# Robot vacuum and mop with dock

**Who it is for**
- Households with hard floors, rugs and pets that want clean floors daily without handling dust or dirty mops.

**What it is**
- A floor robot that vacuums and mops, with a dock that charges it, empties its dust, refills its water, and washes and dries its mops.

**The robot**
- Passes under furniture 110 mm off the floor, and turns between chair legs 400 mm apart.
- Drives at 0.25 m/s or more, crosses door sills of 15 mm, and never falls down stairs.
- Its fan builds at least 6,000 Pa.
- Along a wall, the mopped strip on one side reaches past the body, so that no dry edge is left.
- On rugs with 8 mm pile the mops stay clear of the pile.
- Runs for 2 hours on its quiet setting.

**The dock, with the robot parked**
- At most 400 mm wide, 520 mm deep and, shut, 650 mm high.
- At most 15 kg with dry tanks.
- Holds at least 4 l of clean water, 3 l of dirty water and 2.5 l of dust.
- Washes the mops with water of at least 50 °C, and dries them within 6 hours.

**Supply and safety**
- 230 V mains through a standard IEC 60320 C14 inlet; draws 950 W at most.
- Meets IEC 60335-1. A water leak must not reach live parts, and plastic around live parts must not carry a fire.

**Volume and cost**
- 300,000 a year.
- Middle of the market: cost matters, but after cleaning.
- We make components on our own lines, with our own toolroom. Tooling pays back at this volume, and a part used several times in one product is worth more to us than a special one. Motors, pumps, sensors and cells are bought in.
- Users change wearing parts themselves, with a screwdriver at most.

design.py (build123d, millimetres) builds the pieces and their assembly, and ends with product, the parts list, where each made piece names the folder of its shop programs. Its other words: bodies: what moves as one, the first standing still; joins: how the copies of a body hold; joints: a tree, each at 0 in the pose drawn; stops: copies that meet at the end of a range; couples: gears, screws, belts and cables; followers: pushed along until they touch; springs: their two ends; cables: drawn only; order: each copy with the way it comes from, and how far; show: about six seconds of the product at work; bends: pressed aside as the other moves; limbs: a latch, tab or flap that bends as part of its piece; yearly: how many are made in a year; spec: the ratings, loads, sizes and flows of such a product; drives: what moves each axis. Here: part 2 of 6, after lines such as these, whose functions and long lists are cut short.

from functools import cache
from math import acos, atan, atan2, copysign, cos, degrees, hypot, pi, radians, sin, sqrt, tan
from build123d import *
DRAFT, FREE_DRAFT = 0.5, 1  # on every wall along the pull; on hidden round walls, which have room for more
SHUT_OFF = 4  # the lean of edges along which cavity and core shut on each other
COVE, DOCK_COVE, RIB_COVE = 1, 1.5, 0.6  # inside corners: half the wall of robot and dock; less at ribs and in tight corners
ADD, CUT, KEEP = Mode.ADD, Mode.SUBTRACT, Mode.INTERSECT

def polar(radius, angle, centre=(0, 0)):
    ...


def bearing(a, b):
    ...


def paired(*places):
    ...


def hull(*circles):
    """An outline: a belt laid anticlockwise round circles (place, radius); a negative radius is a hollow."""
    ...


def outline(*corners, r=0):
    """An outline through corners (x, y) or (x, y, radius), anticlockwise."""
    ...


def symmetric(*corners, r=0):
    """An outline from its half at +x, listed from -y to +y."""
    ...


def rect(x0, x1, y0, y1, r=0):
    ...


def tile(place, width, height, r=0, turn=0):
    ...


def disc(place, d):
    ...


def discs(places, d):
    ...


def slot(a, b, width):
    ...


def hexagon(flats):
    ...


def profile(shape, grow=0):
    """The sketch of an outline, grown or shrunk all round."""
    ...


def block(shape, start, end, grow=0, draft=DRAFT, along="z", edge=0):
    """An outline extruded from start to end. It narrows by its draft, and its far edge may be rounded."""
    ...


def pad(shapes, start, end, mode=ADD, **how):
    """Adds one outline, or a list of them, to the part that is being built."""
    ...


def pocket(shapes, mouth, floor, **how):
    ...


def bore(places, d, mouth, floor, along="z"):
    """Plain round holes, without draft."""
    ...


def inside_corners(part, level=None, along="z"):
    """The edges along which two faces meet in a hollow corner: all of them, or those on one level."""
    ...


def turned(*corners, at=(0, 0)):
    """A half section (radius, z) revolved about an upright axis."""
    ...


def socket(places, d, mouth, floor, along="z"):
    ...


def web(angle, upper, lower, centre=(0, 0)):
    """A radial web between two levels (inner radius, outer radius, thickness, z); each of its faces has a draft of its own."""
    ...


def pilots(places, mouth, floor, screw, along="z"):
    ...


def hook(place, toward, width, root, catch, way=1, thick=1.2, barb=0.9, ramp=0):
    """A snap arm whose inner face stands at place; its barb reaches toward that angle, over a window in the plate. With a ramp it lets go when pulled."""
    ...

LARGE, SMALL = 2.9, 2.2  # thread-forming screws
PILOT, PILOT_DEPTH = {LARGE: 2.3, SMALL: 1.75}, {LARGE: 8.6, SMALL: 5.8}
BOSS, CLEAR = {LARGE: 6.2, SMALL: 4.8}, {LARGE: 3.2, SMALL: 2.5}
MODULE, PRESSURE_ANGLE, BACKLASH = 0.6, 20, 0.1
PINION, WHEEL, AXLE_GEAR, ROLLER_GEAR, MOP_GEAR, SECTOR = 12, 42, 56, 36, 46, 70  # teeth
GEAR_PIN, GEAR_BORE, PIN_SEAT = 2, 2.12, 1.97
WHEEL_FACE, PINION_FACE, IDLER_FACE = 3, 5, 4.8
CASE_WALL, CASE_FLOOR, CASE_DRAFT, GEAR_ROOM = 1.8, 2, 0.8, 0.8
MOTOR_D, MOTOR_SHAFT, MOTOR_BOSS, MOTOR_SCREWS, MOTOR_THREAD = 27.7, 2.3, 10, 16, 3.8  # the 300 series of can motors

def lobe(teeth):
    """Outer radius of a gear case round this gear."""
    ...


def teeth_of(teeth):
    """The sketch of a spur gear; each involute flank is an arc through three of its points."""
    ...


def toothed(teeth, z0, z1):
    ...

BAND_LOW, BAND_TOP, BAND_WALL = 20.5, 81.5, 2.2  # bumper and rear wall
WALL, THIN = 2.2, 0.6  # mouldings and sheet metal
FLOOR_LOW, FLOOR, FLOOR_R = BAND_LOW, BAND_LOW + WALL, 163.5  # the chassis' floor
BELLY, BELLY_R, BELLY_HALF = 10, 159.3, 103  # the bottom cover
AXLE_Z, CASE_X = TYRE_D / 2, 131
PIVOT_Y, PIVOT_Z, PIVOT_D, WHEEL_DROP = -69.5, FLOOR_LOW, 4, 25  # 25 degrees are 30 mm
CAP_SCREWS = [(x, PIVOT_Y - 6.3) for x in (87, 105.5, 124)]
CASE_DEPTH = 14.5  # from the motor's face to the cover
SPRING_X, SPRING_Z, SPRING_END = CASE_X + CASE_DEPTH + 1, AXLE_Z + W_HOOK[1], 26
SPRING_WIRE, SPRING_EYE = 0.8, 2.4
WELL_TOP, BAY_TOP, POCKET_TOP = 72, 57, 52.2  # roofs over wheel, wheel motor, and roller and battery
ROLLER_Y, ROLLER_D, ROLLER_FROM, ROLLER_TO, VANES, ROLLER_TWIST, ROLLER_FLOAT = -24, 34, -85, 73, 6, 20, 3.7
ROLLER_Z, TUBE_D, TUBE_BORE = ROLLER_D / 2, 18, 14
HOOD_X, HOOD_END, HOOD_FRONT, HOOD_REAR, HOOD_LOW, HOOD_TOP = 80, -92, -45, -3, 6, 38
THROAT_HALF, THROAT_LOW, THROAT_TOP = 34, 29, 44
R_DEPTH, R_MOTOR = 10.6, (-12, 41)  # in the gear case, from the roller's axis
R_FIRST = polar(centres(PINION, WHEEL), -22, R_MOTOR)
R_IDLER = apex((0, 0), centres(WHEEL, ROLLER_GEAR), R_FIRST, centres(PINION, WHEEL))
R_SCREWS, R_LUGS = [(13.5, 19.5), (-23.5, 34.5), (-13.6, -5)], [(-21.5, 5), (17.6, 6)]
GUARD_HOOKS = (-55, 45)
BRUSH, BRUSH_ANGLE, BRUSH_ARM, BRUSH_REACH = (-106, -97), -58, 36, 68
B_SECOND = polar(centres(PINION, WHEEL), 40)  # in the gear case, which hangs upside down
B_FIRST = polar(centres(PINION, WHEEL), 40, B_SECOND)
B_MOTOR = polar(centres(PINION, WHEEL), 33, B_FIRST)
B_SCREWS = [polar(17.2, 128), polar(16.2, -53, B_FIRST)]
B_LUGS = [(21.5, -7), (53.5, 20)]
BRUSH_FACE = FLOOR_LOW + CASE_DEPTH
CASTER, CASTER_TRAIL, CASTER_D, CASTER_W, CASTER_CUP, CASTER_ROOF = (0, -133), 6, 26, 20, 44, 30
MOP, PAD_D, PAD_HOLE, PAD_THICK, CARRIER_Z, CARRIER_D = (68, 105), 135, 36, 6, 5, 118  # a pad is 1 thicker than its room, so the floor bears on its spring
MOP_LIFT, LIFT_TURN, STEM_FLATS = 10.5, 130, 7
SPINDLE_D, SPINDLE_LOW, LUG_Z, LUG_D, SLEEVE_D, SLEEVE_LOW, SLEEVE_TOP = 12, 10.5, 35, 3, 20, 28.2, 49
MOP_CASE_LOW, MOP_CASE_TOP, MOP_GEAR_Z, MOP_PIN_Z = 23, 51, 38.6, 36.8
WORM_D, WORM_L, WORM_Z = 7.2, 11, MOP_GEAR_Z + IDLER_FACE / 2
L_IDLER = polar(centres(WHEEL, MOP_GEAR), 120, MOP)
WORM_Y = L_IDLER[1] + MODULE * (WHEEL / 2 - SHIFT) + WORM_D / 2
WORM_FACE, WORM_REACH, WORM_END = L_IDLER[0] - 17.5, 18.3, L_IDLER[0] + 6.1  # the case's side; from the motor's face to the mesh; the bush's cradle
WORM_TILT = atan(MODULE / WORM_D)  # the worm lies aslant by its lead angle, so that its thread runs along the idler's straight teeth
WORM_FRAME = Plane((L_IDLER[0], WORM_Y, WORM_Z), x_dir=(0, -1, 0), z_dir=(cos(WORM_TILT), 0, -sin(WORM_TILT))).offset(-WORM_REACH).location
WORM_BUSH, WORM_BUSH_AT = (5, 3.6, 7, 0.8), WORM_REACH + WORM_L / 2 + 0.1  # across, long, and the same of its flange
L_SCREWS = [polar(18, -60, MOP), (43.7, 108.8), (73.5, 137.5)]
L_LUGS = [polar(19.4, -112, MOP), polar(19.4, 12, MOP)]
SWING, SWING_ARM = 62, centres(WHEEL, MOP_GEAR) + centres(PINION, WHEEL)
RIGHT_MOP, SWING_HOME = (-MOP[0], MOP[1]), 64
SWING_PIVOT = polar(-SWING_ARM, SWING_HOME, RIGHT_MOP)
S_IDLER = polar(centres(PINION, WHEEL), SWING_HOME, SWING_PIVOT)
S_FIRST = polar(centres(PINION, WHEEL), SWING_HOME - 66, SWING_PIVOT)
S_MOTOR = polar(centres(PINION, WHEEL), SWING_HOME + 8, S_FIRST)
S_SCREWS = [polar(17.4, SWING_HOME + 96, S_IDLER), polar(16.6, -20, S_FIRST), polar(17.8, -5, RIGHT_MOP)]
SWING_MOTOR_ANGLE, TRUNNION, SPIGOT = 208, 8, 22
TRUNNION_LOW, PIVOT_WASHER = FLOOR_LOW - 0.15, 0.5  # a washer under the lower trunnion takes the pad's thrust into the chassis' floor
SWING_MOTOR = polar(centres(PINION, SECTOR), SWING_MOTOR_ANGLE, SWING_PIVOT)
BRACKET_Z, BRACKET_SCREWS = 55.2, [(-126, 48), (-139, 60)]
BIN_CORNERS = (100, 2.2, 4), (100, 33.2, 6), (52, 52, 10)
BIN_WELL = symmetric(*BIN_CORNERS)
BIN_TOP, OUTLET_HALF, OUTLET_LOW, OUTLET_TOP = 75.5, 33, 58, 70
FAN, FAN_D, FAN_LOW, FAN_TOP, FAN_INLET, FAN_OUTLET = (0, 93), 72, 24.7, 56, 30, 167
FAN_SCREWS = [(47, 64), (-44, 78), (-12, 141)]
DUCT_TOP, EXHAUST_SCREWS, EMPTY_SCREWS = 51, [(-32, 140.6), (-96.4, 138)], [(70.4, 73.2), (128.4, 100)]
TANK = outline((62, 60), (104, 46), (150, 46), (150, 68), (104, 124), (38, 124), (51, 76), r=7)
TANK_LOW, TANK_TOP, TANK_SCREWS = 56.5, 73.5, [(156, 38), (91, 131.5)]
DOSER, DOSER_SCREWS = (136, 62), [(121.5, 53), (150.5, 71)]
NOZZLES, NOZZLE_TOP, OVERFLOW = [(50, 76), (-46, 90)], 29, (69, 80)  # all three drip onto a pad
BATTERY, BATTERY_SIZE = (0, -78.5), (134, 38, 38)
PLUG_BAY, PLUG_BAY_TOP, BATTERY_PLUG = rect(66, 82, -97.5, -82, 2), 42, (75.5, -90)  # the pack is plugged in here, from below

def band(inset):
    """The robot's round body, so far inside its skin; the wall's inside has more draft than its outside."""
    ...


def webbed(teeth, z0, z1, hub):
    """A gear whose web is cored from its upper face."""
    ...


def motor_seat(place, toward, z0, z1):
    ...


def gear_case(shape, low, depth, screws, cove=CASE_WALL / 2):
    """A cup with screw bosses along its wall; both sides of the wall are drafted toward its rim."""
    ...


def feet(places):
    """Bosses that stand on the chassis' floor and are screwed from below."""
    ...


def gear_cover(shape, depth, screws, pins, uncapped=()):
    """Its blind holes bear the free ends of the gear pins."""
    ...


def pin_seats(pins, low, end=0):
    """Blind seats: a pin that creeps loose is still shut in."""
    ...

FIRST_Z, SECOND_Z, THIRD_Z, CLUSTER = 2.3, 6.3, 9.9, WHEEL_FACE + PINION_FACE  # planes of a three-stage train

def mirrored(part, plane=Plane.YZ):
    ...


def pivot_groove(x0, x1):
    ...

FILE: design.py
def make_pivot_cap():
    """Holds the pivots of a wheel arm and of the roller frame; built about its middle."""
    middle = CAP_SCREWS[1][0]
    with BuildPart() as cap:
        pad(rect(-24.5, 24.5, -80, -65.8, 2), PIVOT_Z, PIVOT_Z - 3.6)
        add(pivot_groove(-25, 25), mode=CUT)
        bore([(x - middle, y) for x, y in CAP_SCREWS], CLEAR[LARGE], PIVOT_Z, PIVOT_Z - 4)
        bore([(x - middle, y) for x, y in CAP_SCREWS], 6.2, PIVOT_Z - 3.6, PIVOT_Z - 2.2)
    return cap.part


# ---------------------------------------------------------------- roller
ROLLER_CASE = hull(((0, 0), lobe(ROLLER_GEAR)), (R_FIRST, lobe(WHEEL)), (R_MOTOR, 13), (R_IDLER, lobe(WHEEL)))
R_IDLER_Z, DRIVE_SQUARE, JOURNAL, VANE_BITE, HOOD_SIDE, ROLLER_TILT = 5.6, 5.6, 8, 0.5, 4.6, 7.5
HOOD = rect(HOOD_END, HOOD_X, HOOD_FRONT, HOOD_REAR, 2)
THROAT = rect(-THROAT_HALF, THROAT_HALF, THROAT_LOW, THROAT_TOP, 4)
HOOD_LUGS = [(ROLLER_Y + u, ROLLER_Z + v) for u, v in R_LUGS]
CATCH_Z = 17


def make_roller_frame():
    with BuildPart() as frame:
        pad(HOOD, HOOD_LOW, HOOD_TOP)
        pad(outline((HOOD_FRONT - 1, 0), (0, 0), (0, HOOD_TOP), (HOOD_FRONT + 12, HOOD_TOP), (HOOD_FRONT - 1, 25)), HOOD_END, HOOD_X, KEEP, draft=0, along="x")
        throat = outline((-34, 30), (HOOD_REAR - 0.23, 30), (HOOD_REAR - 0.4, THROAT_TOP + 4), (-16, THROAT_TOP + 4), (-34, 36))
        add(block(throat, -40, 40, draft=0, along="x") & block(rect(-THROAT_HALF - 4, THROAT_HALF + 4, -50, 0), 28, 50))
        for side in (1, -1):  # arms to the pivots
            arm = outline((PIVOT_Y - 3.5, PIVOT_Z - 3), (HOOD_FRONT + 1, 13.5), (HOOD_FRONT + 1, 26.5), (PIVOT_Y - 3.2, PIVOT_Z + 3))
            add(block(arm, side * 74, side * 81, draft=0, along="x") & block(rect(side * (HOOD_X - HOOD_SIDE), side * HOOD_X, -80, -40), HOOD_LOW, 30))
            stub = block(disc((PIVOT_Y, PIVOT_Z), PIVOT_D), side * 78, side * 90, draft=0, along="x", edge=0.9)
            add(stub)
        room = outline((HOOD_FRONT + 1, 0), (0, 0), (0, HOOD_TOP - 2), (HOOD_FRONT + 12.9, HOOD_TOP - 2), (HOOD_FRONT + 1, 24.2))
        add(block(room, HOOD_END, HOOD_X, draft=0, along="x") & block(rect(HOOD_END + 2, HOOD_X - HOOD_SIDE, HOOD_FRONT + 2, HOOD_REAR - 2, 1), HOOD_LOW, HOOD_TOP), mode=CUT)
        add(block(throat, -40, 40, grow=-2, draft=0, along="x") & block(rect(-THROAT_HALF - 2, THROAT_HALF + 2, -50, 0), 28, 50), mode=CUT)
        pocket(THROAT, HOOD_REAR, HOOD_REAR - 4, along="y")
        for x0, x1 in ((HOOD_END - 1, HOOD_END + 3), (HOOD_X - 6, HOOD_X + 1)):  # seats of end bush and drive
            pocket(rect(x0, x1, ROLLER_Y - 6.15, ROLLER_Y + 6.15), HOOD_LOW, ROLLER_Z + 6)
        pad([tile((x, y), 9, 1.8) for x in GUARD_HOOKS for y in (HOOD_FRONT + 0.1, HOOD_REAR - 0.1)], CATCH_Z - 1.6, CATCH_Z)
        pad([rect(x - 5, x + 5, HOOD_REAR - 1, 3.5) for x in (-75, 65)], BELLY + 2, BELLY + 4)  # they lie on the bottom cover
        bore(HOOD_LUGS, PILOT[SMALL], HOOD_X, HOOD_X - 6, "x")
        pocket(tile((HOOD_X, ROLLER_Y + R_IDLER[0]), 3.2, 5.4), HOOD_TOP, HOOD_TOP - 1.4)  # for the idler pin's seat
    return frame.part


def make_roller_guard():
    with BuildPart() as guard:
        pad(rect(HOOD_END, HOOD_X, HOOD_FRONT - 3, HOOD_REAR + 3, 3), HOOD_LOW, HOOD_LOW - 2, edge=1)
        nose, low = HOOD_FRONT - 6.8, HOOD_LOW - 2
        lip = outline((nose, low + 3.4), (HOOD_FRONT - 1.9, low), (HOOD_FRONT - 1.9, HOOD_LOW - 0.2), (HOOD_FRONT - 2.6, HOOD_LOW - 0.2), (nose + 0.9, low + 4.6), (nose + 0.05, low + 4.6))
        pad(lip, HOOD_END + 4, HOOD_X - 4, draft=0, along="x")  # rides up onto sills and rugs
        pocket(rect(ROLLER_FROM - 1, ROLLER_TO + 1, ROLLER_Y - 14.5, ROLLER_Y + 14.5, 3), HOOD_LOW, HOOD_LOW - 2)
        pad(rect(HOOD_END + 0.2, HOOD_END + 1.9, ROLLER_Y - 5.5, ROLLER_Y + 5.5), HOOD_LOW, ROLLER_Z - 6)  # bears the end bush
        for x in GUARD_HOOKS:
            hook((x, HOOD_FRONT - 1), 90, 8, HOOD_LOW, CATCH_Z + 0.05)
            hook((x, HOOD_REAR + 1), -90, 8, HOOD_LOW, CATCH_Z + 0.05, ramp=0.7)
    return guard.part


def make_roller_bellows():
    """Its flared lip presses on the bin."""
    lip = 3.6
    with BuildPart() as bellows:
        pad(THROAT, HOOD_REAR - 0.2, HOOD_REAR + 1, grow=3.2, along="y")
        pad(THROAT, HOOD_REAR + 1, lip, grow=1.4, draft=-14, along="y")
        pocket(THROAT, lip, HOOD_REAR - 0.2, grow=1.6, draft=13, along="y")
    return bellows.part


def make_roller_case():
    with BuildPart() as case:
        gear_case(ROLLER_CASE, 0, R_DEPTH, R_SCREWS)
        pad([slot(p, polar(13.5, bearing((0, 4), p), (0, 4)), 6) for p in R_LUGS], 0, CASE_FLOOR, draft=0)
        pad(disc((0, 0), 11.6), 0, -3.5)
        socket([(0, 0)], JOURNAL + 0.2, CASE_FLOOR, -3.5)
        bore(R_LUGS, CLEAR[SMALL], 0, CASE_FLOOR)
        pin_seats([(R_FIRST, FIRST_Z), (R_IDLER, R_IDLER_Z)], 0)
        motor_seat(R_MOTOR, R_FIRST, 0, CASE_FLOOR)
    return case.part


def make_roller_cover():
    with BuildPart() as cover:
        gear_cover(ROLLER_CASE, R_DEPTH, R_SCREWS, [(R_FIRST, FIRST_Z + CLUSTER), (R_IDLER, R_IDLER_Z + IDLER_FACE)])
        bore([(0, 0)], 4.2, R_DEPTH, R_DEPTH + CASE_FLOOR)
    return cover.part


def make_roller_gear():
    with BuildPart() as gear:
        webbed(ROLLER_GEAR, R_IDLER_Z, R_DEPTH - 0.3, 4.4)
        pad(disc((0, 0), 9.4), R_IDLER_Z, CASE_FLOOR + 0.2)
        pad(disc((0, 0), JOURNAL + 0.05), CASE_FLOOR + 0.2, -4)
        pad(tile((0, 0), DRIVE_SQUARE, DRIVE_SQUARE, 0.8), -4, -6.2)
        pad(tile((0, 0), DRIVE_SQUARE - 0.04, DRIVE_SQUARE - 0.04, 0.8), -6.2, -9.4, draft=ROLLER_TILT)  # tapered, so that the roller swings off it
        pad(disc((0, 0), 4), R_DEPTH - 0.3, R_DEPTH + CASE_FLOOR, draft=0)
        pocket(disc((0, 0), 2.8), -9.4, R_DEPTH - 2)
    return gear.part


def make_roller_tube():
    with BuildPart() as tube:
        pad(disc((0, 0), TUBE_D), ROLLER_FROM, ROLLER_TO, draft=0)
        bore([(0, 0)], TUBE_BORE, ROLLER_FROM, ROLLER_TO)
    return tube.part


def make_roller_sleeve():
    """Rubber vanes in a shallow V, which wipe the floor and sweep toward the middle."""
    middle, skin = (ROLLER_FROM + ROLLER_TO) / 2, TUBE_D / 2 + 2.2
    stations = ((ROLLER_FROM + 0.5, ROLLER_TWIST / 2), (middle, -ROLLER_TWIST / 2), (ROLLER_TO - 0.5, ROLLER_TWIST / 2))
    with BuildPart() as sleeve:
        pad(disc((0, 0), 2 * skin), stations[0][0], stations[2][0], draft=0)
        for start in range(0, 360, 360 // VANES):
            length = ROLLER_D / 2 + VANE_BITE - TUBE_D / 2
            loft([profile(tile(polar(TUBE_D / 2 + length / 2, start + a), length, 1.7, turn=start + a)).moved(Pos(0, 0, z)) for z, a in stations], ruled=True)
        bore([(0, 0)], TUBE_D, ROLLER_FROM, ROLLER_TO)
    return sleeve.part


def roller_plug(d, taper=0):
    """Its spigot lies in the tube at z < 0; its flange keeps hair from the bearing."""
    add(turned((0, 1.8), (4.5, 1.8), (11, 0.9), (11, 0), (d / 2, 0), (d / 2 - taper, -7.5), (TUBE_BORE / 2 - 0.5, -8), (TUBE_BORE / 2 - 1.7, -8), (TUBE_BORE / 2 - 1.8, 0), (0, 0)))


def make_drive_plug():
    with BuildPart() as plug:
        roller_plug(TUBE_BORE - 0.04, 0.07)  # glued
        pad(tile((0, 0), DRIVE_SQUARE + 2.2, DRIVE_SQUARE + 2.2, 2.5), 0, -3.5)
        pocket(tile((0, 0), DRIVE_SQUARE + 0.2, DRIVE_SQUARE + 0.2, 0.8), 1.8, -3.5)
    return plug.part


def make_idle_plug():
    with BuildPart() as plug:
        roller_plug(TUBE_BORE + 0.06)  # pressed; the end bush keeps it in
        pad(disc((0, 0), 6), 1.8, 7, edge=0.5)
        pocket(disc((0, 0), 2.6), 0, 5.5)
    return plug.part


def make_end_bush():
    with BuildPart() as bush:
        pad(disc((0, 0), 14.6), 2.2, 4.7)
        pad(tile((0, 0), 12, 12, 2), 4.7, 7)
        socket([(0, 0)], 6.2, 2.2, 7)
    return bush.part


# ---------------------------------------------------------------- side brush; its gear case hangs motor up
BRUSH_CASE = hull(((0, 0), lobe(WHEEL)), (B_MOTOR, 13.8), (B_FIRST, lobe(WHEEL) + 0.1))
BRUSH_BOX = Pos(*BRUSH, BRUSH_FACE) * Rot(180, 0, 0)
BRUSH_SEAT = tuple((BRUSH[0] + u, BRUSH[1] - v, r) for u, v, r in reversed(BRUSH_CASE))
BRUSH_LUGS, BRUSH_SCREWS = ([(BRUSH[0] + u, BRUSH[1] - v) for u, v in places] for places in (B_LUGS, B_SCREWS))
BRUSH_LOW, BRUSH_HUB = 3.5, 9.4


def make_brush_case():
    with BuildPart() as case:
        gear_case(BRUSH_CASE, 0, CASE_DEPTH, B_SCREWS)
        pin_seats([(B_FIRST, FIRST_Z), (B_SECOND, SECOND_Z), ((0, 0), THIRD_Z)], 0)
        motor_seat(B_MOTOR, B_FIRST, 0, CASE_FLOOR)
    return case.part


def make_brush_cover():
    with BuildPart() as cover:
        pad([slot(p, q, 7.5) for p, q in zip(B_LUGS, (B_SECOND, B_MOTOR))], CASE_DEPTH, CASE_DEPTH + CASE_FLOOR, draft=0)
        gear_cover(BRUSH_CASE, CASE_DEPTH, B_SCREWS, [(B_FIRST, FIRST_Z + CLUSTER), (B_SECOND, SECOND_Z + CLUSTER)])
        pad(disc((0, 0), JOURNAL + 4), CASE_DEPTH + CASE_FLOOR, CASE_DEPTH + 8)
        socket([(0, 0)], JOURNAL + 0.15, CASE_DEPTH, CASE_DEPTH + 8)
        bore(B_LUGS, CLEAR[LARGE], CASE_DEPTH, CASE_DEPTH + CASE_FLOOR)
    return cover.part


def make_brush_gear():
    end = BRUSH_FACE - BRUSH_LOW - 3.4
    with BuildPart() as gear:
        webbed(WHEEL, THIRD_Z, CASE_DEPTH - 0.3, JOURNAL / 2 + 0.3)
        pad(disc((0, 0), JOURNAL + 0.05), CASE_DEPTH - 0.3, end - 4.5)
        pad(tile((0, 0), DRIVE_SQUARE, DRIVE_SQUARE, 0.8), end - 4.5, end)
        socket([(0, 0)], GEAR_BORE, THIRD_Z, end - 7)
        pilots([(0, 0)], end, end - 7, SMALL)
    return gear.part


ARM_SIDE = outline((9, 5.2), (BRUSH_ARM - 9, 4.8), (BRUSH_ARM - 1.2, 2.2), (BRUSH_ARM, 6.4), (BRUSH_ARM - 9, 9), (9, 8.4))
TUFT_ROOT = outline((BRUSH_ARM - 7, -1.9), (BRUSH_ARM + 1, -0.9), (BRUSH_ARM + 1, 0.9), (BRUSH_ARM - 7, 1.9))  # a dovetail


def make_brush_hub():
    with BuildPart() as hub:
        add(turned((0, BRUSH_LOW), (8, BRUSH_LOW), (11, 6), (11, BRUSH_HUB - 1), (6, BRUSH_HUB), (5.6, BRUSH_HUB + 2), (0, BRUSH_HUB + 2)))
        plan = outline((8, -2.2), (BRUSH_ARM - 11, -2), (BRUSH_ARM - 8, -3.4), (BRUSH_ARM + 1, -3.4), (BRUSH_ARM + 1, 3.4), (BRUSH_ARM - 8, 3.4), (BRUSH_ARM - 11, 2), (8, 2.2))
        with PolarLocations(0, 3, BRUSH_ANGLE):
            add((block(ARM_SIDE, -4, 4, draft=0, along="y") & block(plan, 2, 10, draft=1)) - block(TUFT_ROOT, 2, 10, draft=1))
        pocket(tile((0, 0), DRIVE_SQUARE + 0.15, DRIVE_SQUARE + 0.15, 0.8), BRUSH_HUB + 2, BRUSH_LOW + 3.4)
        bore([(0, 0)], 4.8, BRUSH_LOW, BRUSH_LOW + 2)
        bore([(0, 0)], CLEAR[SMALL], BRUSH_LOW, BRUSH_HUB)
    return hub.part


def make_bristles():
    """A tuft with a fused root, bent where it lies on the floor."""
    side = outline((BRUSH_ARM - 0.95, 3.1), (BRUSH_ARM + 10, 0.1, 20), (BRUSH_REACH, 0.1), (BRUSH_REACH, 1.3), (BRUSH_ARM + 11, 2, 20), (BRUSH_ARM - 0.2, 5.7))
    with BuildPart() as tuft:
        pad(side, -6, 6, draft=0, along="y")
        pad(outline((BRUSH_ARM - 2, -2), (BRUSH_REACH + 1, -4.5), (BRUSH_REACH + 1, 4.5), (BRUSH_ARM - 2, 2)), 0, 8, KEEP, draft=0)
        add(block(ARM_SIDE, -4, 4, draft=0, along="y") & block(TUFT_ROOT, 2, 10, draft=1))
    return tuft.part


# ---------------------------------------------------------------- caster
CASTER_STEM, CASTER_BOSS = 8, 41


def caster_pin_hole(side, reach):
    """It widens toward the outside; the pin is tight in its inner end."""
    start = CASTER_W / 2 + 0.3
    return block(disc((-CASTER_TRAIL, CASTER_D / 2), 2.91), side * start, side * reach, draft=-0.8, along="x")


def make_caster_fork():
    radius, top, low = CASTER_CUP / 2, CASTER_ROOF - 0.8, 6
    dome = turned((0, low), (12, low), (18, 8.5), (21.4, 12.5), (radius - 0.2, 16), (radius, top), (0, top))
    room = turned((0, low + 2), (11.5, low + 2), (16.8, 10.2), (19.5, 13.3), (radius - 2.2, 16.2), (radius - 2, top), (0, top))
    arch = tile((0, -CASTER_TRAIL), CASTER_W + 1.4, CASTER_D + 1.4, 5.2)
    with BuildPart() as fork:
        add(dome)
        add(room - block(arch, low, top + 1, grow=2.6), mode=CUT)
        pad(disc((0, 0), CASTER_STEM + 3), CASTER_D + 2, CASTER_ROOF)
        pad(disc((0, 0), CASTER_STEM + 0.15), CASTER_ROOF, CASTER_BOSS + 0.3, edge=0.4)
        pocket(arch, low, CASTER_D + 1.2)
        pocket(disc((0, 0), 5), CASTER_D + 1.2, CASTER_ROOF)
        pilots([(0, 0)], CASTER_BOSS + 0.3, CASTER_ROOF, LARGE)
        add([caster_pin_hole(side, radius) for side in (1, -1)], mode=CUT)
    return fork.part


def make_caster_roller():
    half, radius = CASTER_W / 2, CASTER_D / 2
    with BuildPart() as roller:
        with BuildSketch(Plane.XZ):
            with BuildLine():
                ThreePointArc((radius - 2.6, -half), (radius, 0), (radius - 2.6, half))
                Polyline((radius - 2.6, half), (radius - 4.2, half), (radius - 4.4, 1), (3.5, 1), (3.3, half), (1.68, half), (1.58, 0), (1.68, -half),
                         (3.3, -half), (3.5, -1), (radius - 4.4, -1), (radius - 4.2, -half), (radius - 2.6, -half))
            make_face()
        revolve(axis=Axis.Z)
    return roller.part


# ---------------------------------------------------------------- mops
LEFT_CASE = hull((MOP, lobe(MOP_GEAR)), ((L_IDLER[0] + 8, WORM_Y + 2), 6), ((WORM_FACE + 8, WORM_Y + 11), 2.2), ((WORM_FACE + 2.5, WORM_Y + 11), 2.2),
                 ((WORM_FACE + 2.5, L_IDLER[1] - 6), 2.2))
RIGHT_CASE = hull((SWING_PIVOT, lobe(WHEEL)), (S_FIRST, lobe(WHEEL)), (S_MOTOR, 14), (RIGHT_MOP, lobe(MOP_GEAR)))
S_SECOND_TOP, S_FIRST_TOP = 46.7, 50.7  # the cluster gears hang wheel up
GUSSET_FOOT, GUSSET_HEAD, GUSSET_THICK, GUSSET_TOP = 10, 3.5, 1.5, MOP_GEAR_Z - 0.8  # radii at the floor and under the gear
SPRING_SEAT, MAGNET_Z, STEM_TOP, SPINDLE_TOP, CAP_JOURNAL = 28.6, 24.1, 21.7, LUG_Z + 2.6, 6


def make_mop_pad():
    with BuildPart() as cloth:
        pad(disc((0, 0), PAD_D), 0, PAD_THICK, draft=0)
        bore([(0, 0)], PAD_HOLE, 0, PAD_THICK)
    return cloth.part


def make_pad_carrier():
    """A magnet in the spindle holds the head of the screw in its stem."""
    top, pilot_floor = CARRIER_Z + 1.8, STEM_TOP - 10.3
    with BuildPart() as carrier:
        pad(disc((0, 0), CARRIER_D), CARRIER_Z, top, edge=1)
        pad(disc((0, 0), 35), CARRIER_Z, 2.5, draft=10)
        pocket(disc((0, 0), 31), top, 4.3, draft=10)
        pad(disc((0, 0), 11), 4.3, top + 1.6)
        pad([tile(polar(10, a), 12, 1.3, turn=a) for a in range(0, 360, 60)], 4.3, top)
        pad(hexagon(STEM_FLATS), top + 1.6, STEM_TOP)
        pocket([tile(polar(31, a), 14, 13, 3, a) for a in range(0, 360, 45)], top, CARRIER_Z)
        pocket(disc((0, 0), 4.6), 2.5, top + 1)
        pocket(disc((0, 0), 3), top + 1, pilot_floor)
        pilots([(0, 0)], STEM_TOP, pilot_floor, LARGE)
    return carrier.part


def make_mop_spindle():
    with BuildPart() as spindle:
        pad(disc((0, 0), SPINDLE_D), SPINDLE_TOP, SPINDLE_LOW, grow=0.1, edge=0.6)
        add(block(disc((0, LUG_Z), LUG_D), 0, 8.2, draft=0, along="x", edge=0.4))
        add(block(disc((0, LUG_Z), LUG_D), 0, -8.2, draft=0, along="x", edge=0.4))
        pocket(hexagon(STEM_FLATS + 0.25), SPINDLE_LOW, MAGNET_Z)
        bore([(0, 0)], 6.1, MAGNET_Z, MAGNET_Z + 3)
        pocket(disc((0, 0), 8), SPINDLE_TOP, SPRING_SEAT)
    return spindle.part


def make_right_lift_sleeve():
    """The mop's gear. Two ramps inside lift the spindle's lugs when it runs backward; forward, the ribs at their ends drive them at any height."""
    bore_r, ramp_r, low = SPINDLE_D / 2 + 0.25, 8.6, LUG_Z - LUG_D / 2 - 0.3
    lead = MOP_LIFT * 360 / LIFT_TURN
    with BuildPart() as sleeve:
        pad(disc((0, 0), SLEEVE_D), MOP_GEAR_Z + 1, SLEEVE_LOW, grow=0.1)
        pad(disc((0, 0), SLEEVE_D), MOP_GEAR_Z + 1, SLEEVE_TOP, grow=0.1)
        toothed(MOP_GEAR, MOP_GEAR_Z, MOP_GEAR_Z + IDLER_FACE)
        add(turned((10.3, MOP_GEAR_Z + IDLER_FACE), (10.35, MOP_GEAR_Z + 2.2), (11.45, MOP_GEAR_Z + 2.2), (11.5, MOP_GEAR_Z + IDLER_FACE)), mode=CUT)
        pocket(disc((0, 0), 2 * ramp_r), SLEEVE_TOP, low - 1.2)
        with PolarLocations(0, 2):
            add(lift_ramp(bore_r - 0.3, ramp_r + 0.4, low, lead))
            add(web(LIFT_TURN + 25, (bore_r - 0.3, ramp_r + 0.5, 1.9, SLEEVE_TOP - 0.9), (bore_r - 0.3, ramp_r + 0.5, 2.2, low - 2)))
        pocket(disc((0, 0), 2 * bore_r), SLEEVE_LOW, SLEEVE_TOP, draft=-DRAFT)
    return sleeve.part


def make_left_lift_sleeve():
    return mirrored(make_right_lift_sleeve(), Plane.XZ)


def lift_ramp(inner, outer, low, lead):
    start, end = -6, LIFT_TURN + 22
    stations = [start + (end - start) * k / 12 for k in range(13)]
    sections = [Wire.make_polygon([(*polar(inner, a), low - 2), (*polar(outer, a), low - 2), (*polar(outer, a), low + lead * a / 360),
                                   (*polar(inner, a), low + lead * a / 360)]) for a in stations]
    return Solid.make_loft(sections)


def make_sleeve_cap():
    with BuildPart() as cap:
        pad(disc((0, 0), SLEEVE_D), SLEEVE_TOP, MOP_CASE_TOP - 0.3)
        add(turned((7.3, SLEEVE_TOP), (7.3, SLEEVE_TOP - 0.7), (8.5, SLEEVE_TOP - 0.7), (8.55, SLEEVE_TOP)))
        add(turned((4.2, SLEEVE_TOP), (4.3, SPINDLE_TOP + MOP_LIFT), (5.8, SPINDLE_TOP + MOP_LIFT), (5.9, SLEEVE_TOP)))  # ends the lift
        pad(disc((0, 0), CAP_JOURNAL), MOP_CASE_TOP - 0.3, MOP_CASE_TOP + CASE_FLOOR, draft=0, edge=0.4)
        pocket(disc((0, 0), 3), MOP_CASE_TOP + CASE_FLOOR, SLEEVE_TOP)
    return cap.part


def cut_sheet(thickness, outer, inner=None):
    """A flat piece; each outline is a diameter, or a width, height and corner radius."""
    shapes = [tile((0, 0), *size) if isinstance(size, tuple) else disc((0, 0), size) for size in (outer, inner) if size]
    with BuildPart() as sheet:
        pad(shapes[0], 0, thickness, draft=0)
        if inner:
            pocket(shapes[1], 0, thickness, draft=0)
    return sheet.part


DRAG_SEAL = (2, 18, SPINDLE_D - 0.7)


def make_drag_seal():
    """Keeps water out of the gear case and off the drag spring."""
    return cut_sheet(*DRAG_SEAL)


DRAG_THICK, DRAG_W, DRAG_Z, DRAG_BORE, DRAG_WRAP, DRAG_BEND, DRAG_REACH, DRAG_ANGLE = 0.4, 3, 26.4, SPINDLE_D - 0.2, 310, 2, 10.8, -30


def make_drag_spring():
    """A band round the spindle, held by its leg. Run backward, the spindle draws it tight and is braked with 120 N mm, against the 50 that the lift asks;
    forward it loosens, and drags with 35. It lies about z = 0, and is turned over for the other hand."""
    middle, half = (DRAG_BORE + DRAG_THICK) / 2, DRAG_THICK / 2
    with BuildPart() as spring:
        with BuildSketch(Plane.XY.offset(-DRAG_W / 2)):
            with BuildLine():
                for side in (half, -half):
                    CenterArc((0, 0), middle + side, 0, DRAG_WRAP)
                    CenterArc((middle + DRAG_BEND, 0), DRAG_BEND - side, 180, 90)
                    Line((middle + DRAG_BEND, side - DRAG_BEND), (DRAG_REACH, side - DRAG_BEND))
                Line((DRAG_REACH, half - DRAG_BEND), (DRAG_REACH, -half - DRAG_BEND))
                Line(polar(middle + half, DRAG_WRAP), polar(middle - half, DRAG_WRAP))
            make_face()
        extrude(amount=DRAG_W)
    return spring.part


def spindle_seat(place, hand):
    pad(disc(place, SLEEVE_D + 5), MOP_CASE_LOW + 1, 34, draft=FREE_DRAFT)
    pad(disc(place, SPIGOT), MOP_CASE_LOW, FLOOR_LOW + 0.2)
    pocket(disc(place, SLEEVE_D + 0.4), 34, SLEEVE_LOW - 0.2, draft=CASE_DRAFT)
    pocket(disc(place, 18.3), SLEEVE_LOW - 0.2, FLOOR_LOW + 2)
    pocket(tile(polar(-hand * DRAG_BEND, DRAG_ANGLE + 90, polar(DRAG_REACH - 1.3, DRAG_ANGLE, place)), 3.2, 1.3, turn=DRAG_ANGLE), 34, DRAG_Z - DRAG_W / 2)  # for the drag spring's leg
    bore([place], SPINDLE_D + 1, FLOOR_LOW + 2, FLOOR_LOW)


def post_gussets(places, low):
    """Four round each tall gear post that bears the last stage's tooth forces"""
    head, foot = (1.4, GUSSET_HEAD, GUSSET_THICK - 0.3, GUSSET_TOP), (1.4, GUSSET_FOOT, GUSSET_THICK, low + CASE_FLOOR)
    add([web(angle, head, foot, place) for place in places for angle in range(0, 360, 90)])


def make_left_mop_case():
    with BuildPart() as case:
        gear_case(LEFT_CASE, FLOOR, MOP_CASE_TOP, L_SCREWS, cove=0)
        pocket(rect(WORM_FACE - 1, WORM_FACE + 3, WORM_Y - 11.4, WORM_Y + 11.4), MOP_CASE_TOP, 27.8)  # for the motor's wall
        feet(L_LUGS)
        spindle_seat(MOP, 1)
        pad(rect(WORM_END, WORM_END + 3.2, WORM_Y - 4.2, WORM_Y + 6), FLOOR + 1, WORM_Z + 2)  # bears the bush at the worm's end, and its thrust
        cradle = [block(slot((0, 0), (0, -12), WORM_BUSH[0] + 0.1), 0, 30, draft=0), block(slot((0, 0), (0, -12), WORM_BUSH[2] + 2), 0, WORM_BUSH_AT + WORM_BUSH[3], draft=0)]
        add([cut.moved(WORM_FRAME) & block(rect(WORM_END - 1, WORM_END + 3.3, WORM_Y - 4.4, WORM_Y + 4), 30, 50, draft=0) for cut in cradle], mode=CUT)
        pin_seats([(L_IDLER, MOP_GEAR_Z)], FLOOR, MOP_PIN_Z)
        post_gussets([L_IDLER], FLOOR)
    return case.part


WORM_HOLE_Z = WORM_Z + (WORM_REACH - 1) * sin(WORM_TILT)
WORM_SCREWS = [(WORM_Y + side * MOTOR_SCREWS / 2, WORM_HOLE_Z) for side in (1, -1)]


def motor_wall(grow=0):
    slab = block(tile((0, 0), 30, 40), -grow, CASE_FLOOR + grow, draft=0).moved(WORM_FRAME)
    return slab & block(rect(WORM_FACE - 5, WORM_FACE + 5, WORM_Y - 11.1, WORM_Y + 11.1), MOP_CASE_TOP + 1, 28, grow=grow)


def make_left_mop_cover():
    with BuildPart() as cover:
        gear_cover(LEFT_CASE, MOP_CASE_TOP, L_SCREWS, [(L_IDLER, MOP_GEAR_Z + IDLER_FACE)])
        bore([MOP], CAP_JOURNAL + 0.2, MOP_CASE_TOP, MOP_CASE_TOP + CASE_FLOOR)
        add(motor_wall())
        pad(tile((WORM_END + 2, WORM_Y), 2, 3.6), MOP_CASE_TOP, WORM_Z + WORM_BUSH[0] / 2 - 0.5)  # holds the worm's bush down
        bore([(WORM_Y, WORM_HOLE_Z)], MOTOR_BOSS + 0.25, WORM_FACE - 2, WORM_FACE + 3, "x")
        bore(WORM_SCREWS, 2.8, WORM_FACE - 2, WORM_FACE + 3, "x")
    return cover.part


WORM_LEAD, WORM_ROOT, WORM_TIP, WORM_GAP = pi * MODULE, WORM_D / 2 - 1.25 * MODULE, WORM_D / 2 + MODULE, 0.55
WORM_HUB, WORM_FROM, WORM_BORE = 4.8, WORM_REACH - WORM_L / 2, MOTOR_SHAFT - 0.05


def make_worm():
    """One start, right-handed, on a hub; z runs from the motor's face, and a gap lies at +x opposite the idler's axis."""
    end, flank = WORM_FROM + WORM_L, (WORM_TIP + 0.2 - WORM_ROOT) * tan(radians(PRESSURE_ANGLE))
    corners = ((WORM_ROOT, -WORM_GAP / 2), (WORM_TIP + 0.2, -WORM_GAP / 2 - flank), (WORM_TIP + 0.2, WORM_GAP / 2 + flank), (WORM_ROOT, WORM_GAP / 2))
    groove = Solid.sweep(Face(Wire.make_polygon([(r, 0, z) for r, z in corners])), Wire([Edge.make_helix(WORM_LEAD, WORM_LEAD, WORM_D / 2)]), is_frenet=True)
    with BuildPart() as worm:
        add(turned((0, WORM_HUB), (WORM_ROOT - 0.1, WORM_HUB), (WORM_ROOT - 0.1, WORM_FROM), (WORM_TIP, WORM_FROM), (WORM_TIP, end), (0, end)))
        bore([(0, 0)], WORM_BORE, WORM_HUB, end)
        for turn in range(-4, 4):
            add(groove.moved(Pos(0, 0, WORM_FROM + WORM_L / 2 + turn * WORM_LEAD)), mode=CUT)
    return worm.part

def make_swing_case():
    with BuildPart() as case:
        gear_case(RIGHT_CASE, MOP_CASE_LOW, MOP_CASE_TOP, S_SCREWS, cove=0)
        spindle_seat(RIGHT_MOP, -1)
        pad(disc(SWING_PIVOT, TRUNNION + 4), MOP_CASE_LOW, FLOOR)
        pad(disc(SWING_PIVOT, TRUNNION), FLOOR, TRUNNION_LOW, draft=0, edge=0.4)
        pin_seats([(S_IDLER, MOP_GEAR_Z), (SWING_PIVOT, S_SECOND_TOP - CLUSTER), (S_FIRST, S_FIRST_TOP - CLUSTER)], MOP_CASE_LOW, MOP_PIN_Z)
        post_gussets([S_IDLER, SWING_PIVOT], MOP_CASE_LOW)
        pilots([SWING_PIVOT], TRUNNION_LOW, TRUNNION_LOW + PILOT_DEPTH[SMALL] + 0.8, SMALL)
    return case.part


SECTOR_Z, SECTOR_FACE = BRACKET_Z + 4, 4
SECTOR_TOP = SECTOR_Z + SECTOR_FACE


def make_swing_cover():
    top = MOP_CASE_TOP + CASE_FLOOR
    with BuildPart() as cover:
        gear_cover(RIGHT_CASE, MOP_CASE_TOP, S_SCREWS, [(S_IDLER, MOP_GEAR_Z + IDLER_FACE), (SWING_PIVOT, S_SECOND_TOP), (S_FIRST, S_FIRST_TOP)],
                   uncapped=(S_IDLER, SWING_PIVOT))  # the motor and the trunnion close these
        bore([RIGHT_MOP], CAP_JOURNAL + 0.2, MOP_CASE_TOP, top)
        motor_seat(S_MOTOR, S_FIRST, MOP_CASE_TOP, top)
        pad(disc(SWING_PIVOT, TRUNNION + 1.6), top, BRACKET_Z - 0.3)
        pad(disc(SWING_PIVOT, TRUNNION + 0.1), top, SECTOR_Z, draft=CASE_DRAFT)
        pad(tile(SWING_PIVOT, DRIVE_SQUARE, DRIVE_SQUARE, 0.8), SECTOR_Z, SECTOR_TOP - 0.1)
        pilots([SWING_PIVOT], SECTOR_TOP - 0.1, SECTOR_TOP - 7, SMALL)
        pocket(disc(SWING_PIVOT, GEAR_PIN - 0.3), top, SECTOR_TOP - 7)
    return cover.part


SECTOR_MIDDLE, SECTOR_HALF = SWING_MOTOR_ANGLE - SWING / 2, 43.6


def make_sector():
    """Its teeth lie about the direction of the swing motor, at the middle of the swing."""
    with BuildPart() as sector:
        extrude(teeth_of(SECTOR).moved(Rot(0, 0, SWING_MOTOR_ANGLE)), SECTOR_FACE, dir=(0, 0, 1))
        pad(outline((0, 0), polar(40, SECTOR_MIDDLE - SECTOR_HALF), polar(40, SECTOR_MIDDLE + SECTOR_HALF)), 0, SECTOR_FACE, KEEP, draft=0)
        pad(disc((0, 0), 13), 0, SECTOR_FACE, draft=0)
        pocket(tile((0, 0), DRIVE_SQUARE + 0.1, DRIVE_SQUARE + 0.1, 0.8), 0, SECTOR_FACE, draft=0)
    return sector.part


def d_shaft(grow, z0, z1):
    """The 3 mm shaft of an N20 gear motor, 2.5 over its flat."""
    return block(disc((0, 0), 3 + 2 * grow), z0, z1, draft=0) & block(rect(-3, 3, -3, 1 + grow), z0, z1, draft=0)


def make_swing_pinion():
    with BuildPart() as pinion:
        toothed(PINION, 0, PINION_FACE)
        add(d_shaft(-0.02, 0, PINION_FACE), mode=CUT)
    return pinion.part


N20_SCREWS = [polar(4.5, SWING_MOTOR_ANGLE + turn, SWING_MOTOR) for turn in (90, -90)]


def make_swing_bracket():
    with BuildPart() as bracket:
        pad(hull((SWING_PIVOT, 8), (BRACKET_SCREWS[1], 4.5), (BRACKET_SCREWS[0], 4.5), (SWING_MOTOR, 10.5)), BRACKET_Z, BRACKET_Z + 2, draft=0)
        pad(disc(SWING_PIVOT, TRUNNION + 4), BRACKET_Z + 2, SECTOR_Z - 0.3)
        socket([SWING_PIVOT], TRUNNION + 0.2, BRACKET_Z, SECTOR_Z - 0.3)
        bore([SWING_MOTOR], 4.2, BRACKET_Z, BRACKET_Z + 2)
        bore(N20_SCREWS, 1.8, BRACKET_Z, BRACKET_Z + 2)
        bore(BRACKET_SCREWS, CLEAR[LARGE], BRACKET_Z, BRACKET_Z + 2)
    return bracket.part


# ---------------------------------------------------------------- bin, fan ducts and water tank
BIN_GAP, BIN_WALL, BIN_FLOOR, BIN_COVE = 0.9, 1.8, FLOOR + 1.8, 0.9
DUST_X, FILTER = 77.5, (96, 14, 48)
DUST_PORT = tile((DUST_X, 35), 20, 14, 3)
FLAP_Y, FLAP_Z, FLAP_THICK = 39.39, 36, 1.5  # the middle of the dust flap's back
FLAP_SEAT, FLAP_COVE = (24.6, 19.8, 2), 0.4  # its recess, seen along y: width, height and corner; the cove round its floor
BIN_SLANT, FILTER_BACK, FILTER_FRAME = bearing(*BIN_CORNERS[1:]), 47.05, 2.4
OUTLET = rect(-OUTLET_HALF, OUTLET_HALF, OUTLET_LOW, OUTLET_TOP, 1)
FOAM, FOAM_GAP, FOAM_WEB = 3, 2.1, 3.3  # gaskets: squeezed by 30 %
OUTLET_FLANGE, DUST_FLANGE = 51.3 + FOAM_GAP, FOAM_GAP - 1.05  # the faces that bear them: y, and outside the bin's well
BIN_SEAL = (2.5, -1.55, -4.65)  # thickness; its edges inside the bin's plan
LATCH_ROOM = 3.5  # the bin ends so far short of its well, for the lid's latches
BIN_END = BIN_CORNERS[0][0] - LATCH_ROOM
BIN_PLAN_CORNERS = (BIN_END, *BIN_CORNERS[0][1:]), (BIN_END, BIN_CORNERS[1][1] - LATCH_ROOM * tan(radians(BIN_SLANT)), 5), BIN_CORNERS[2]
BIN_PLAN = symmetric(*BIN_PLAN_CORNERS)
LATCH_X, LATCH_Y, LATCH_Z, LATCH_W, LATCH_BARB = BIN_END + 1, 20, BIN_TOP - 14, 14, 1.4
CATCH_W, CATCH_PITCH, BIN_GUIDE_Y, BIN_GUIDE_LOW = 2.4, 5, 8, 50  # ribs on the bin's ends
BIN_LID_RIB, BIN_LID_RIBS, BIN_LID_RIB_LOW = 1.4, (LATCH_Y - 3, LATCH_Y + 3), BIN_TOP - 10  # thickness, places and lower edge


def bin_body(inset, low=FLOOR, edge=0):
    """The bin as a solid, so far inside its skin."""
    return block(BIN_PLAN, BIN_TOP, low, grow=-BIN_GAP + 0.3 - inset, edge=edge)


def make_bin():
    """The dust flap lies flush in a recess, so that it slides past the dust gasket."""
    front = FILTER_BACK - FILTER[1]
    with BuildPart() as box:
        add(bin_body(0, edge=BIN_COVE + BIN_WALL))
        add(bin_body(BIN_WALL, BIN_FLOOR), mode=CUT)
        plan = tile((DUST_X, FLAP_Y), FLAP_SEAT[0] / abs(cos(radians(BIN_SLANT))) + 2 * BIN_WALL, 12, turn=BIN_SLANT)
        backing = block(plan, BIN_FLOOR, FLAP_Z + FLAP_SEAT[1] / 2 + BIN_WALL)  # keeps the wall's thickness behind the recess
        add((backing & bin_body(BIN_WALL / 2)) - bin_body(BIN_WALL + FLAP_THICK))
        fillet(inside_corners(box.part), BIN_COVE)
        add(block(tile((DUST_X, FLAP_Z), *FLAP_SEAT), 52, 30, grow=0.15, along="y") - bin_body(FLAP_THICK), mode=CUT)
        fillet(inside_corners(box.part), FLAP_COVE)
        pad([tile(place, 2, CATCH_W) for k in (-1, 0, 1) for place in paired((LATCH_X - 1.4, LATCH_Y + k * CATCH_PITCH))], BIN_TOP, LATCH_Z)  # the latches catch under these
        root, crest = BIN_END - BIN_WALL, BIN_END + LATCH_ROOM - BIN_GAP + 0.3
        add([web(a, (root, crest, BIN_WALL, BIN_TOP), (root, BIN_END, 1.2, BIN_GUIDE_LOW), (0, BIN_GUIDE_Y)) for a in (0, 180)])  # these centre it in its well
        fillet([edge for edge in inside_corners(box.part) if edge.length > CATCH_PITCH], RIB_COVE)
        pocket(OUTLET, 53, 48, along="y")
        pad([rect(side * (FILTER[0] / 2 + 0.5), side * (FILTER[0] / 2 + 2.3), front - 2.3, 50) for side in (1, -1)], BIN_FLOOR, 70)  # filter guides
        pad([rect(side * (FILTER[0] / 2 - 3), side * (FILTER[0] / 2 + 1.5), front - 2.2, front) for side in (1, -1)], BIN_FLOOR, 69)  # these press it on its seal
        pocket(THROAT, 2, 7, along="y")
        pocket(DUST_PORT, 52, 30, along="y")
    return box.part


def make_bin_lid():
    """The bin is lifted by it: two ribs lead the pull from the finger wells to a latch at each end."""
    with BuildPart() as lid:
        pad(BIN_WELL, BIN_TOP, BIN_TOP + 2, grow=-BIN_GAP + 0.3)
        pad(BIN_PLAN, BIN_TOP, BIN_TOP - 3, grow=BIN_SEAL[2] + 0.05)  # bears the seal, and holds the filter down
        pocket(BIN_PLAN, BIN_TOP - 3, BIN_TOP, grow=BIN_SEAL[2] - 1.4)
        pad([tile((0, y), 2 * (BIN_END + BIN_SEAL[2] - 0.5), BIN_LID_RIB) for y in BIN_LID_RIBS], BIN_TOP, BIN_LID_RIB_LOW)
        pad([tile((x, 20), 32, 20, 6) for x in (-22, 22)], BIN_TOP, BIN_TOP - 9, grow=1.8, draft=10, edge=BIN_COVE + BIN_WALL)  # finger wells
        pocket([tile((x, 20), 32, 20, 6) for x in (-22, 22)], BIN_TOP + 2, BIN_TOP - 7.2, draft=10, edge=BIN_COVE)
        for place, toward in zip(paired((LATCH_X, LATCH_Y)), (180, 0)):
            hook(place, toward, LATCH_W, BIN_TOP, LATCH_Z - 0.05, -1, barb=LATCH_BARB)
    return lid.part


def make_bin_seal():
    thickness, outer, inner = BIN_SEAL
    with BuildPart() as seal:
        pad(BIN_PLAN, 0, thickness, grow=outer, draft=0)
        pocket(BIN_PLAN, 0, thickness, grow=inner, draft=0)
    return seal.part


def gasket(width, height):
    """The sizes of a foam frame round an opening."""
    return FOAM, (width + 2 * FOAM_WEB, height + 2 * FOAM_WEB, 2), (width, height, 1)


INLET_FLAP, DUST_FLAP = (0.5, (2 * THROAT_HALF + 4, THROAT_TOP - THROAT_LOW + 7, 2)), (FLAP_THICK, (25, 19, 2))  # thickness; width, height and corner
SILENCER, FAN_MOUNT = (8, (43.4, 26.5, 0)), (FOAM, FAN_D - 4, FAN_D - 20)
FILTER_SEAL = (FOAM, (FILTER[0], FILTER[2], 1), (FILTER[0] - 2 * FOAM_WEB, FILTER[2] - 2 * FILTER_FRAME - 1.2, 1))
OUTLET_GASKET, DUST_GASKET = gasket(2 * OUTLET_HALF, OUTLET_TOP - OUTLET_LOW), gasket(27.4, 20.2)
DUST_FACE = polar(DUST_FLANGE + 0.12, BIN_SLANT - 90, polar(24.1, BIN_SLANT, BIN_CORNERS[1]))  # the middle of the dust duct's mouth


def make_outlet_gasket():
    return cut_sheet(*OUTLET_GASKET)


def make_filter_seal():
    return cut_sheet(*FILTER_SEAL)


def make_dust_gasket():
    return cut_sheet(*DUST_GASKET)


def make_inlet_flap():
    return cut_sheet(*INLET_FLAP)


def make_dust_flap():
    return cut_sheet(*DUST_FLAP)


FAN_HOOD = hull(((38, 57.5), 3), (FAN, FAN_D / 2 - 1), ((-38, 57.5), 3))
FAN_FLANGE = rect(-OUTLET_HALF - 4, OUTLET_HALF + 4, OUTLET_FLANGE, 55.8)
HOOD_FLOOR, HOOD_ROOF, FAN_LUG = FAN_TOP + 2, 74.5, 1.4


def fan_lugs(z, thickness):
    pad([slot(p, polar(FAN_D / 2 - 1.5, bearing(FAN, p), FAN), 7.6) for p in FAN_SCREWS], z, z + thickness, draft=0)
    bore(FAN_SCREWS, CLEAR[LARGE], z, z + thickness)


def make_fan_holder():
    with BuildPart() as holder:
        pad([FAN_HOOD, FAN_FLANGE], FAN_TOP, HOOD_FLOOR, draft=0)
        fan_lugs(FAN_TOP, 2)
        bore([FAN], FAN_INLET + 4.4, FAN_TOP, HOOD_FLOOR)
    return holder.part


def make_fan_cover():
    with BuildPart() as cover:
        pad(FAN_HOOD, HOOD_FLOOR, HOOD_ROOF, edge=1.5, draft=1.5)
        pad(FAN_FLANGE, HOOD_FLOOR, HOOD_ROOF - 0.6)
        fan_lugs(HOOD_FLOOR, FAN_LUG)
        pocket(FAN_HOOD, HOOD_FLOOR, HOOD_ROOF - 1.8, grow=-1.8, draft=1.5, edge=RIB_COVE)
        pocket(rect(-OUTLET_HALF, OUTLET_HALF, 50, 61), HOOD_FLOOR, OUTLET_TOP, draft=SHUT_OFF)
    return cover.part


def make_fan_mount():
    return cut_sheet(*FAN_MOUNT)


def duct(plan, screws, top, draft=DRAFT):
    """A channel that lies on the chassis' floor; plan runs out past both of its ends."""
    pad(plan, FLOOR, top, edge=1, draft=draft)
    pocket(plan, FLOOR, top - 1.8, grow=-1.8, draft=draft, edge=COVE)
    feet(screws)
    add(band(BAND_WALL + 0.2), mode=KEEP)


SPOUT, SPOUT_W, SPOUT_END = polar(24, FAN_OUTLET - 90, FAN), 22, 42  # the fan's outlet leaves along FAN_OUTLET


def spout(along, across):
    return polar(across, FAN_OUTLET - 90, polar(along, FAN_OUTLET, SPOUT))


def make_exhaust_duct():
    half = SPOUT_W / 2 + 2.2
    plan = outline(spout(SPOUT_END - 14, -half), spout(SPOUT_END - 14, half), (*spout(SPOUT_END + 6, half), 6), (-46, 147, 6), (-46, 190), (-94, 190), (-94, 135, 4),
                   (-64, 133, 8), (*spout(SPOUT_END + 4, -half), 8))
    with BuildPart() as channel:
        duct(plan, EXHAUST_SCREWS, DUCT_TOP)
        pocket([tile(spout(SPOUT_END - 12, 0), 10, 40, turn=FAN_OUTLET), disc(FAN, FAN_D + 5)], FLOOR, DUCT_TOP + 1, draft=-DRAFT)
    return channel.part


def make_silencer():
    return cut_sheet(*SILENCER)


def make_dust_duct():
    plan = outline((62.5, 30), (93.5, 30), (93.5, 54, 10), (126, 86, 20), (126, 150), (98, 150), (98, 97, 10), (62.5, 62, 20))
    with BuildPart() as channel:
        duct(plan, EMPTY_SCREWS, DUCT_TOP - 2, FREE_DRAFT)
        pocket(BIN_WELL, FLOOR, DUCT_TOP, grow=DUST_FLANGE, draft=-DRAFT)
    return channel.part


TANK_PORTS, TANK_NIPPLE, TANK_LEVEL = [DOSER, (91.5, 114)], TANK_LOW - 6, TANK_TOP - 1


def make_water_tank():
    """A stand pipe vents it, and leads what is too much down onto the left pad."""
    with BuildPart() as tank:
        pad(TANK, TANK_LOW, TANK_TOP, grow=0.15)
        pad([slot(p, q, 7.5) for p, q in zip(TANK_SCREWS, ((147, 49), (94, 122)))], TANK_LOW, TANK_LOW + 2, draft=0)
        pocket(TANK, TANK_TOP, TANK_LOW + 1.8, grow=-1.5, edge=COVE)
        bore(TANK_SCREWS, CLEAR[LARGE], TANK_LOW, TANK_LOW + 2)
        pad(discs(TANK_PORTS, 3.2) + [disc(OVERFLOW, 4.4)], TANK_LOW, TANK_NIPPLE, edge=0.4)
        pad(disc(OVERFLOW, 5), TANK_LOW + 1.8, TANK_LEVEL)
        pocket(disc(OVERFLOW, 2.8), TANK_LEVEL, TANK_NIPPLE)
        pocket(discs(TANK_PORTS, 1.5), TANK_LOW + 1.8, TANK_NIPPLE)
    return tank.part


def make_water_tank_lid():
    with BuildPart() as lid:
        pad(TANK, TANK_TOP, TANK_TOP + 1.5)
        pad(TANK, TANK_TOP, TANK_TOP - 1.5, grow=-1.6)
        pocket(TANK, TANK_TOP - 1.5, TANK_TOP, grow=-2.8)
    return lid.part


# ---------------------------------------------------------------- chassis
DROP_SWITCH, HOOK_SLOT_END, LOW_POST, ARM_SLOT = (108, -49), -42.4, 30, (74.3, 80.9)
ANCHOR_THICK, ANCHOR_PEG = 4, 3.2  # the post that the wheel spring is hooked on, and its peg
ANCHOR_Y, ANCHOR_TOP = SPRING_END - (SPRING_WIRE + ANCHOR_PEG) / 2, SPRING_Z - SPRING_WIRE / 2
RIBS = [((80, -99), (104, -120)), ((-46, -100), (-49, -110))]


def wells(wall):
    """What opens downward in the chassis; grown by the wall, it is the hump above."""
    found = [(rect(-96, 96, -55.5, 0, 2), POCKET_TOP), (tile(BATTERY, BATTERY_SIZE[0] + 2, BATTERY_SIZE[1] + 2, 2), POCKET_TOP),
             (disc(CASTER, CASTER_CUP + 3), CASTER_ROOF), (PLUG_BAY, PLUG_BAY_TOP)]
    for side in (1, -1):
        found += [(rect(side * 103.5, side * (CASE_X + 0.5), -38.5, 38.5, 3), WELL_TOP), (rect(side * (CASE_X - 0.4), side * 150, -76.5, 27, 2), BAY_TOP),
                  (rect(side * 93, side * 140, -65.6, -27, 2), BAY_TOP)]
    return [block(shape, FLOOR_LOW, top + wall, grow=wall, edge=min(wall + 0.8, 3) if top == WELL_TOP else 0) for shape, top in found]


def chassis_windows():
    """Windows in upright walls, whose edges all lean: from above for the wheels' leads; from below for the roller's motor, its throat and its arms."""
    above = [(rect(side * 95.2, side * 105.2, -71, -60.5), BAY_TOP + WALL + 1, 27) for side in (1, -1)]
    below = [(rect(36, 95.7, -55.2, -3), POCKET_TOP - COVE - 0.2, BAY_TOP + WALL + 1), (rect(-THROAT_HALF - 8, THROAT_HALF + 8, -4, 6.5), FLOOR_LOW, POCKET_TOP),
             *((rect(side * ARM_SLOT[0], side * ARM_SLOT[1], -61, -54), FLOOR_LOW, 31) for side in (1, -1))]
    return [[block(*window, draft=SHUT_OFF) for window in windows] for windows in (above, below)]
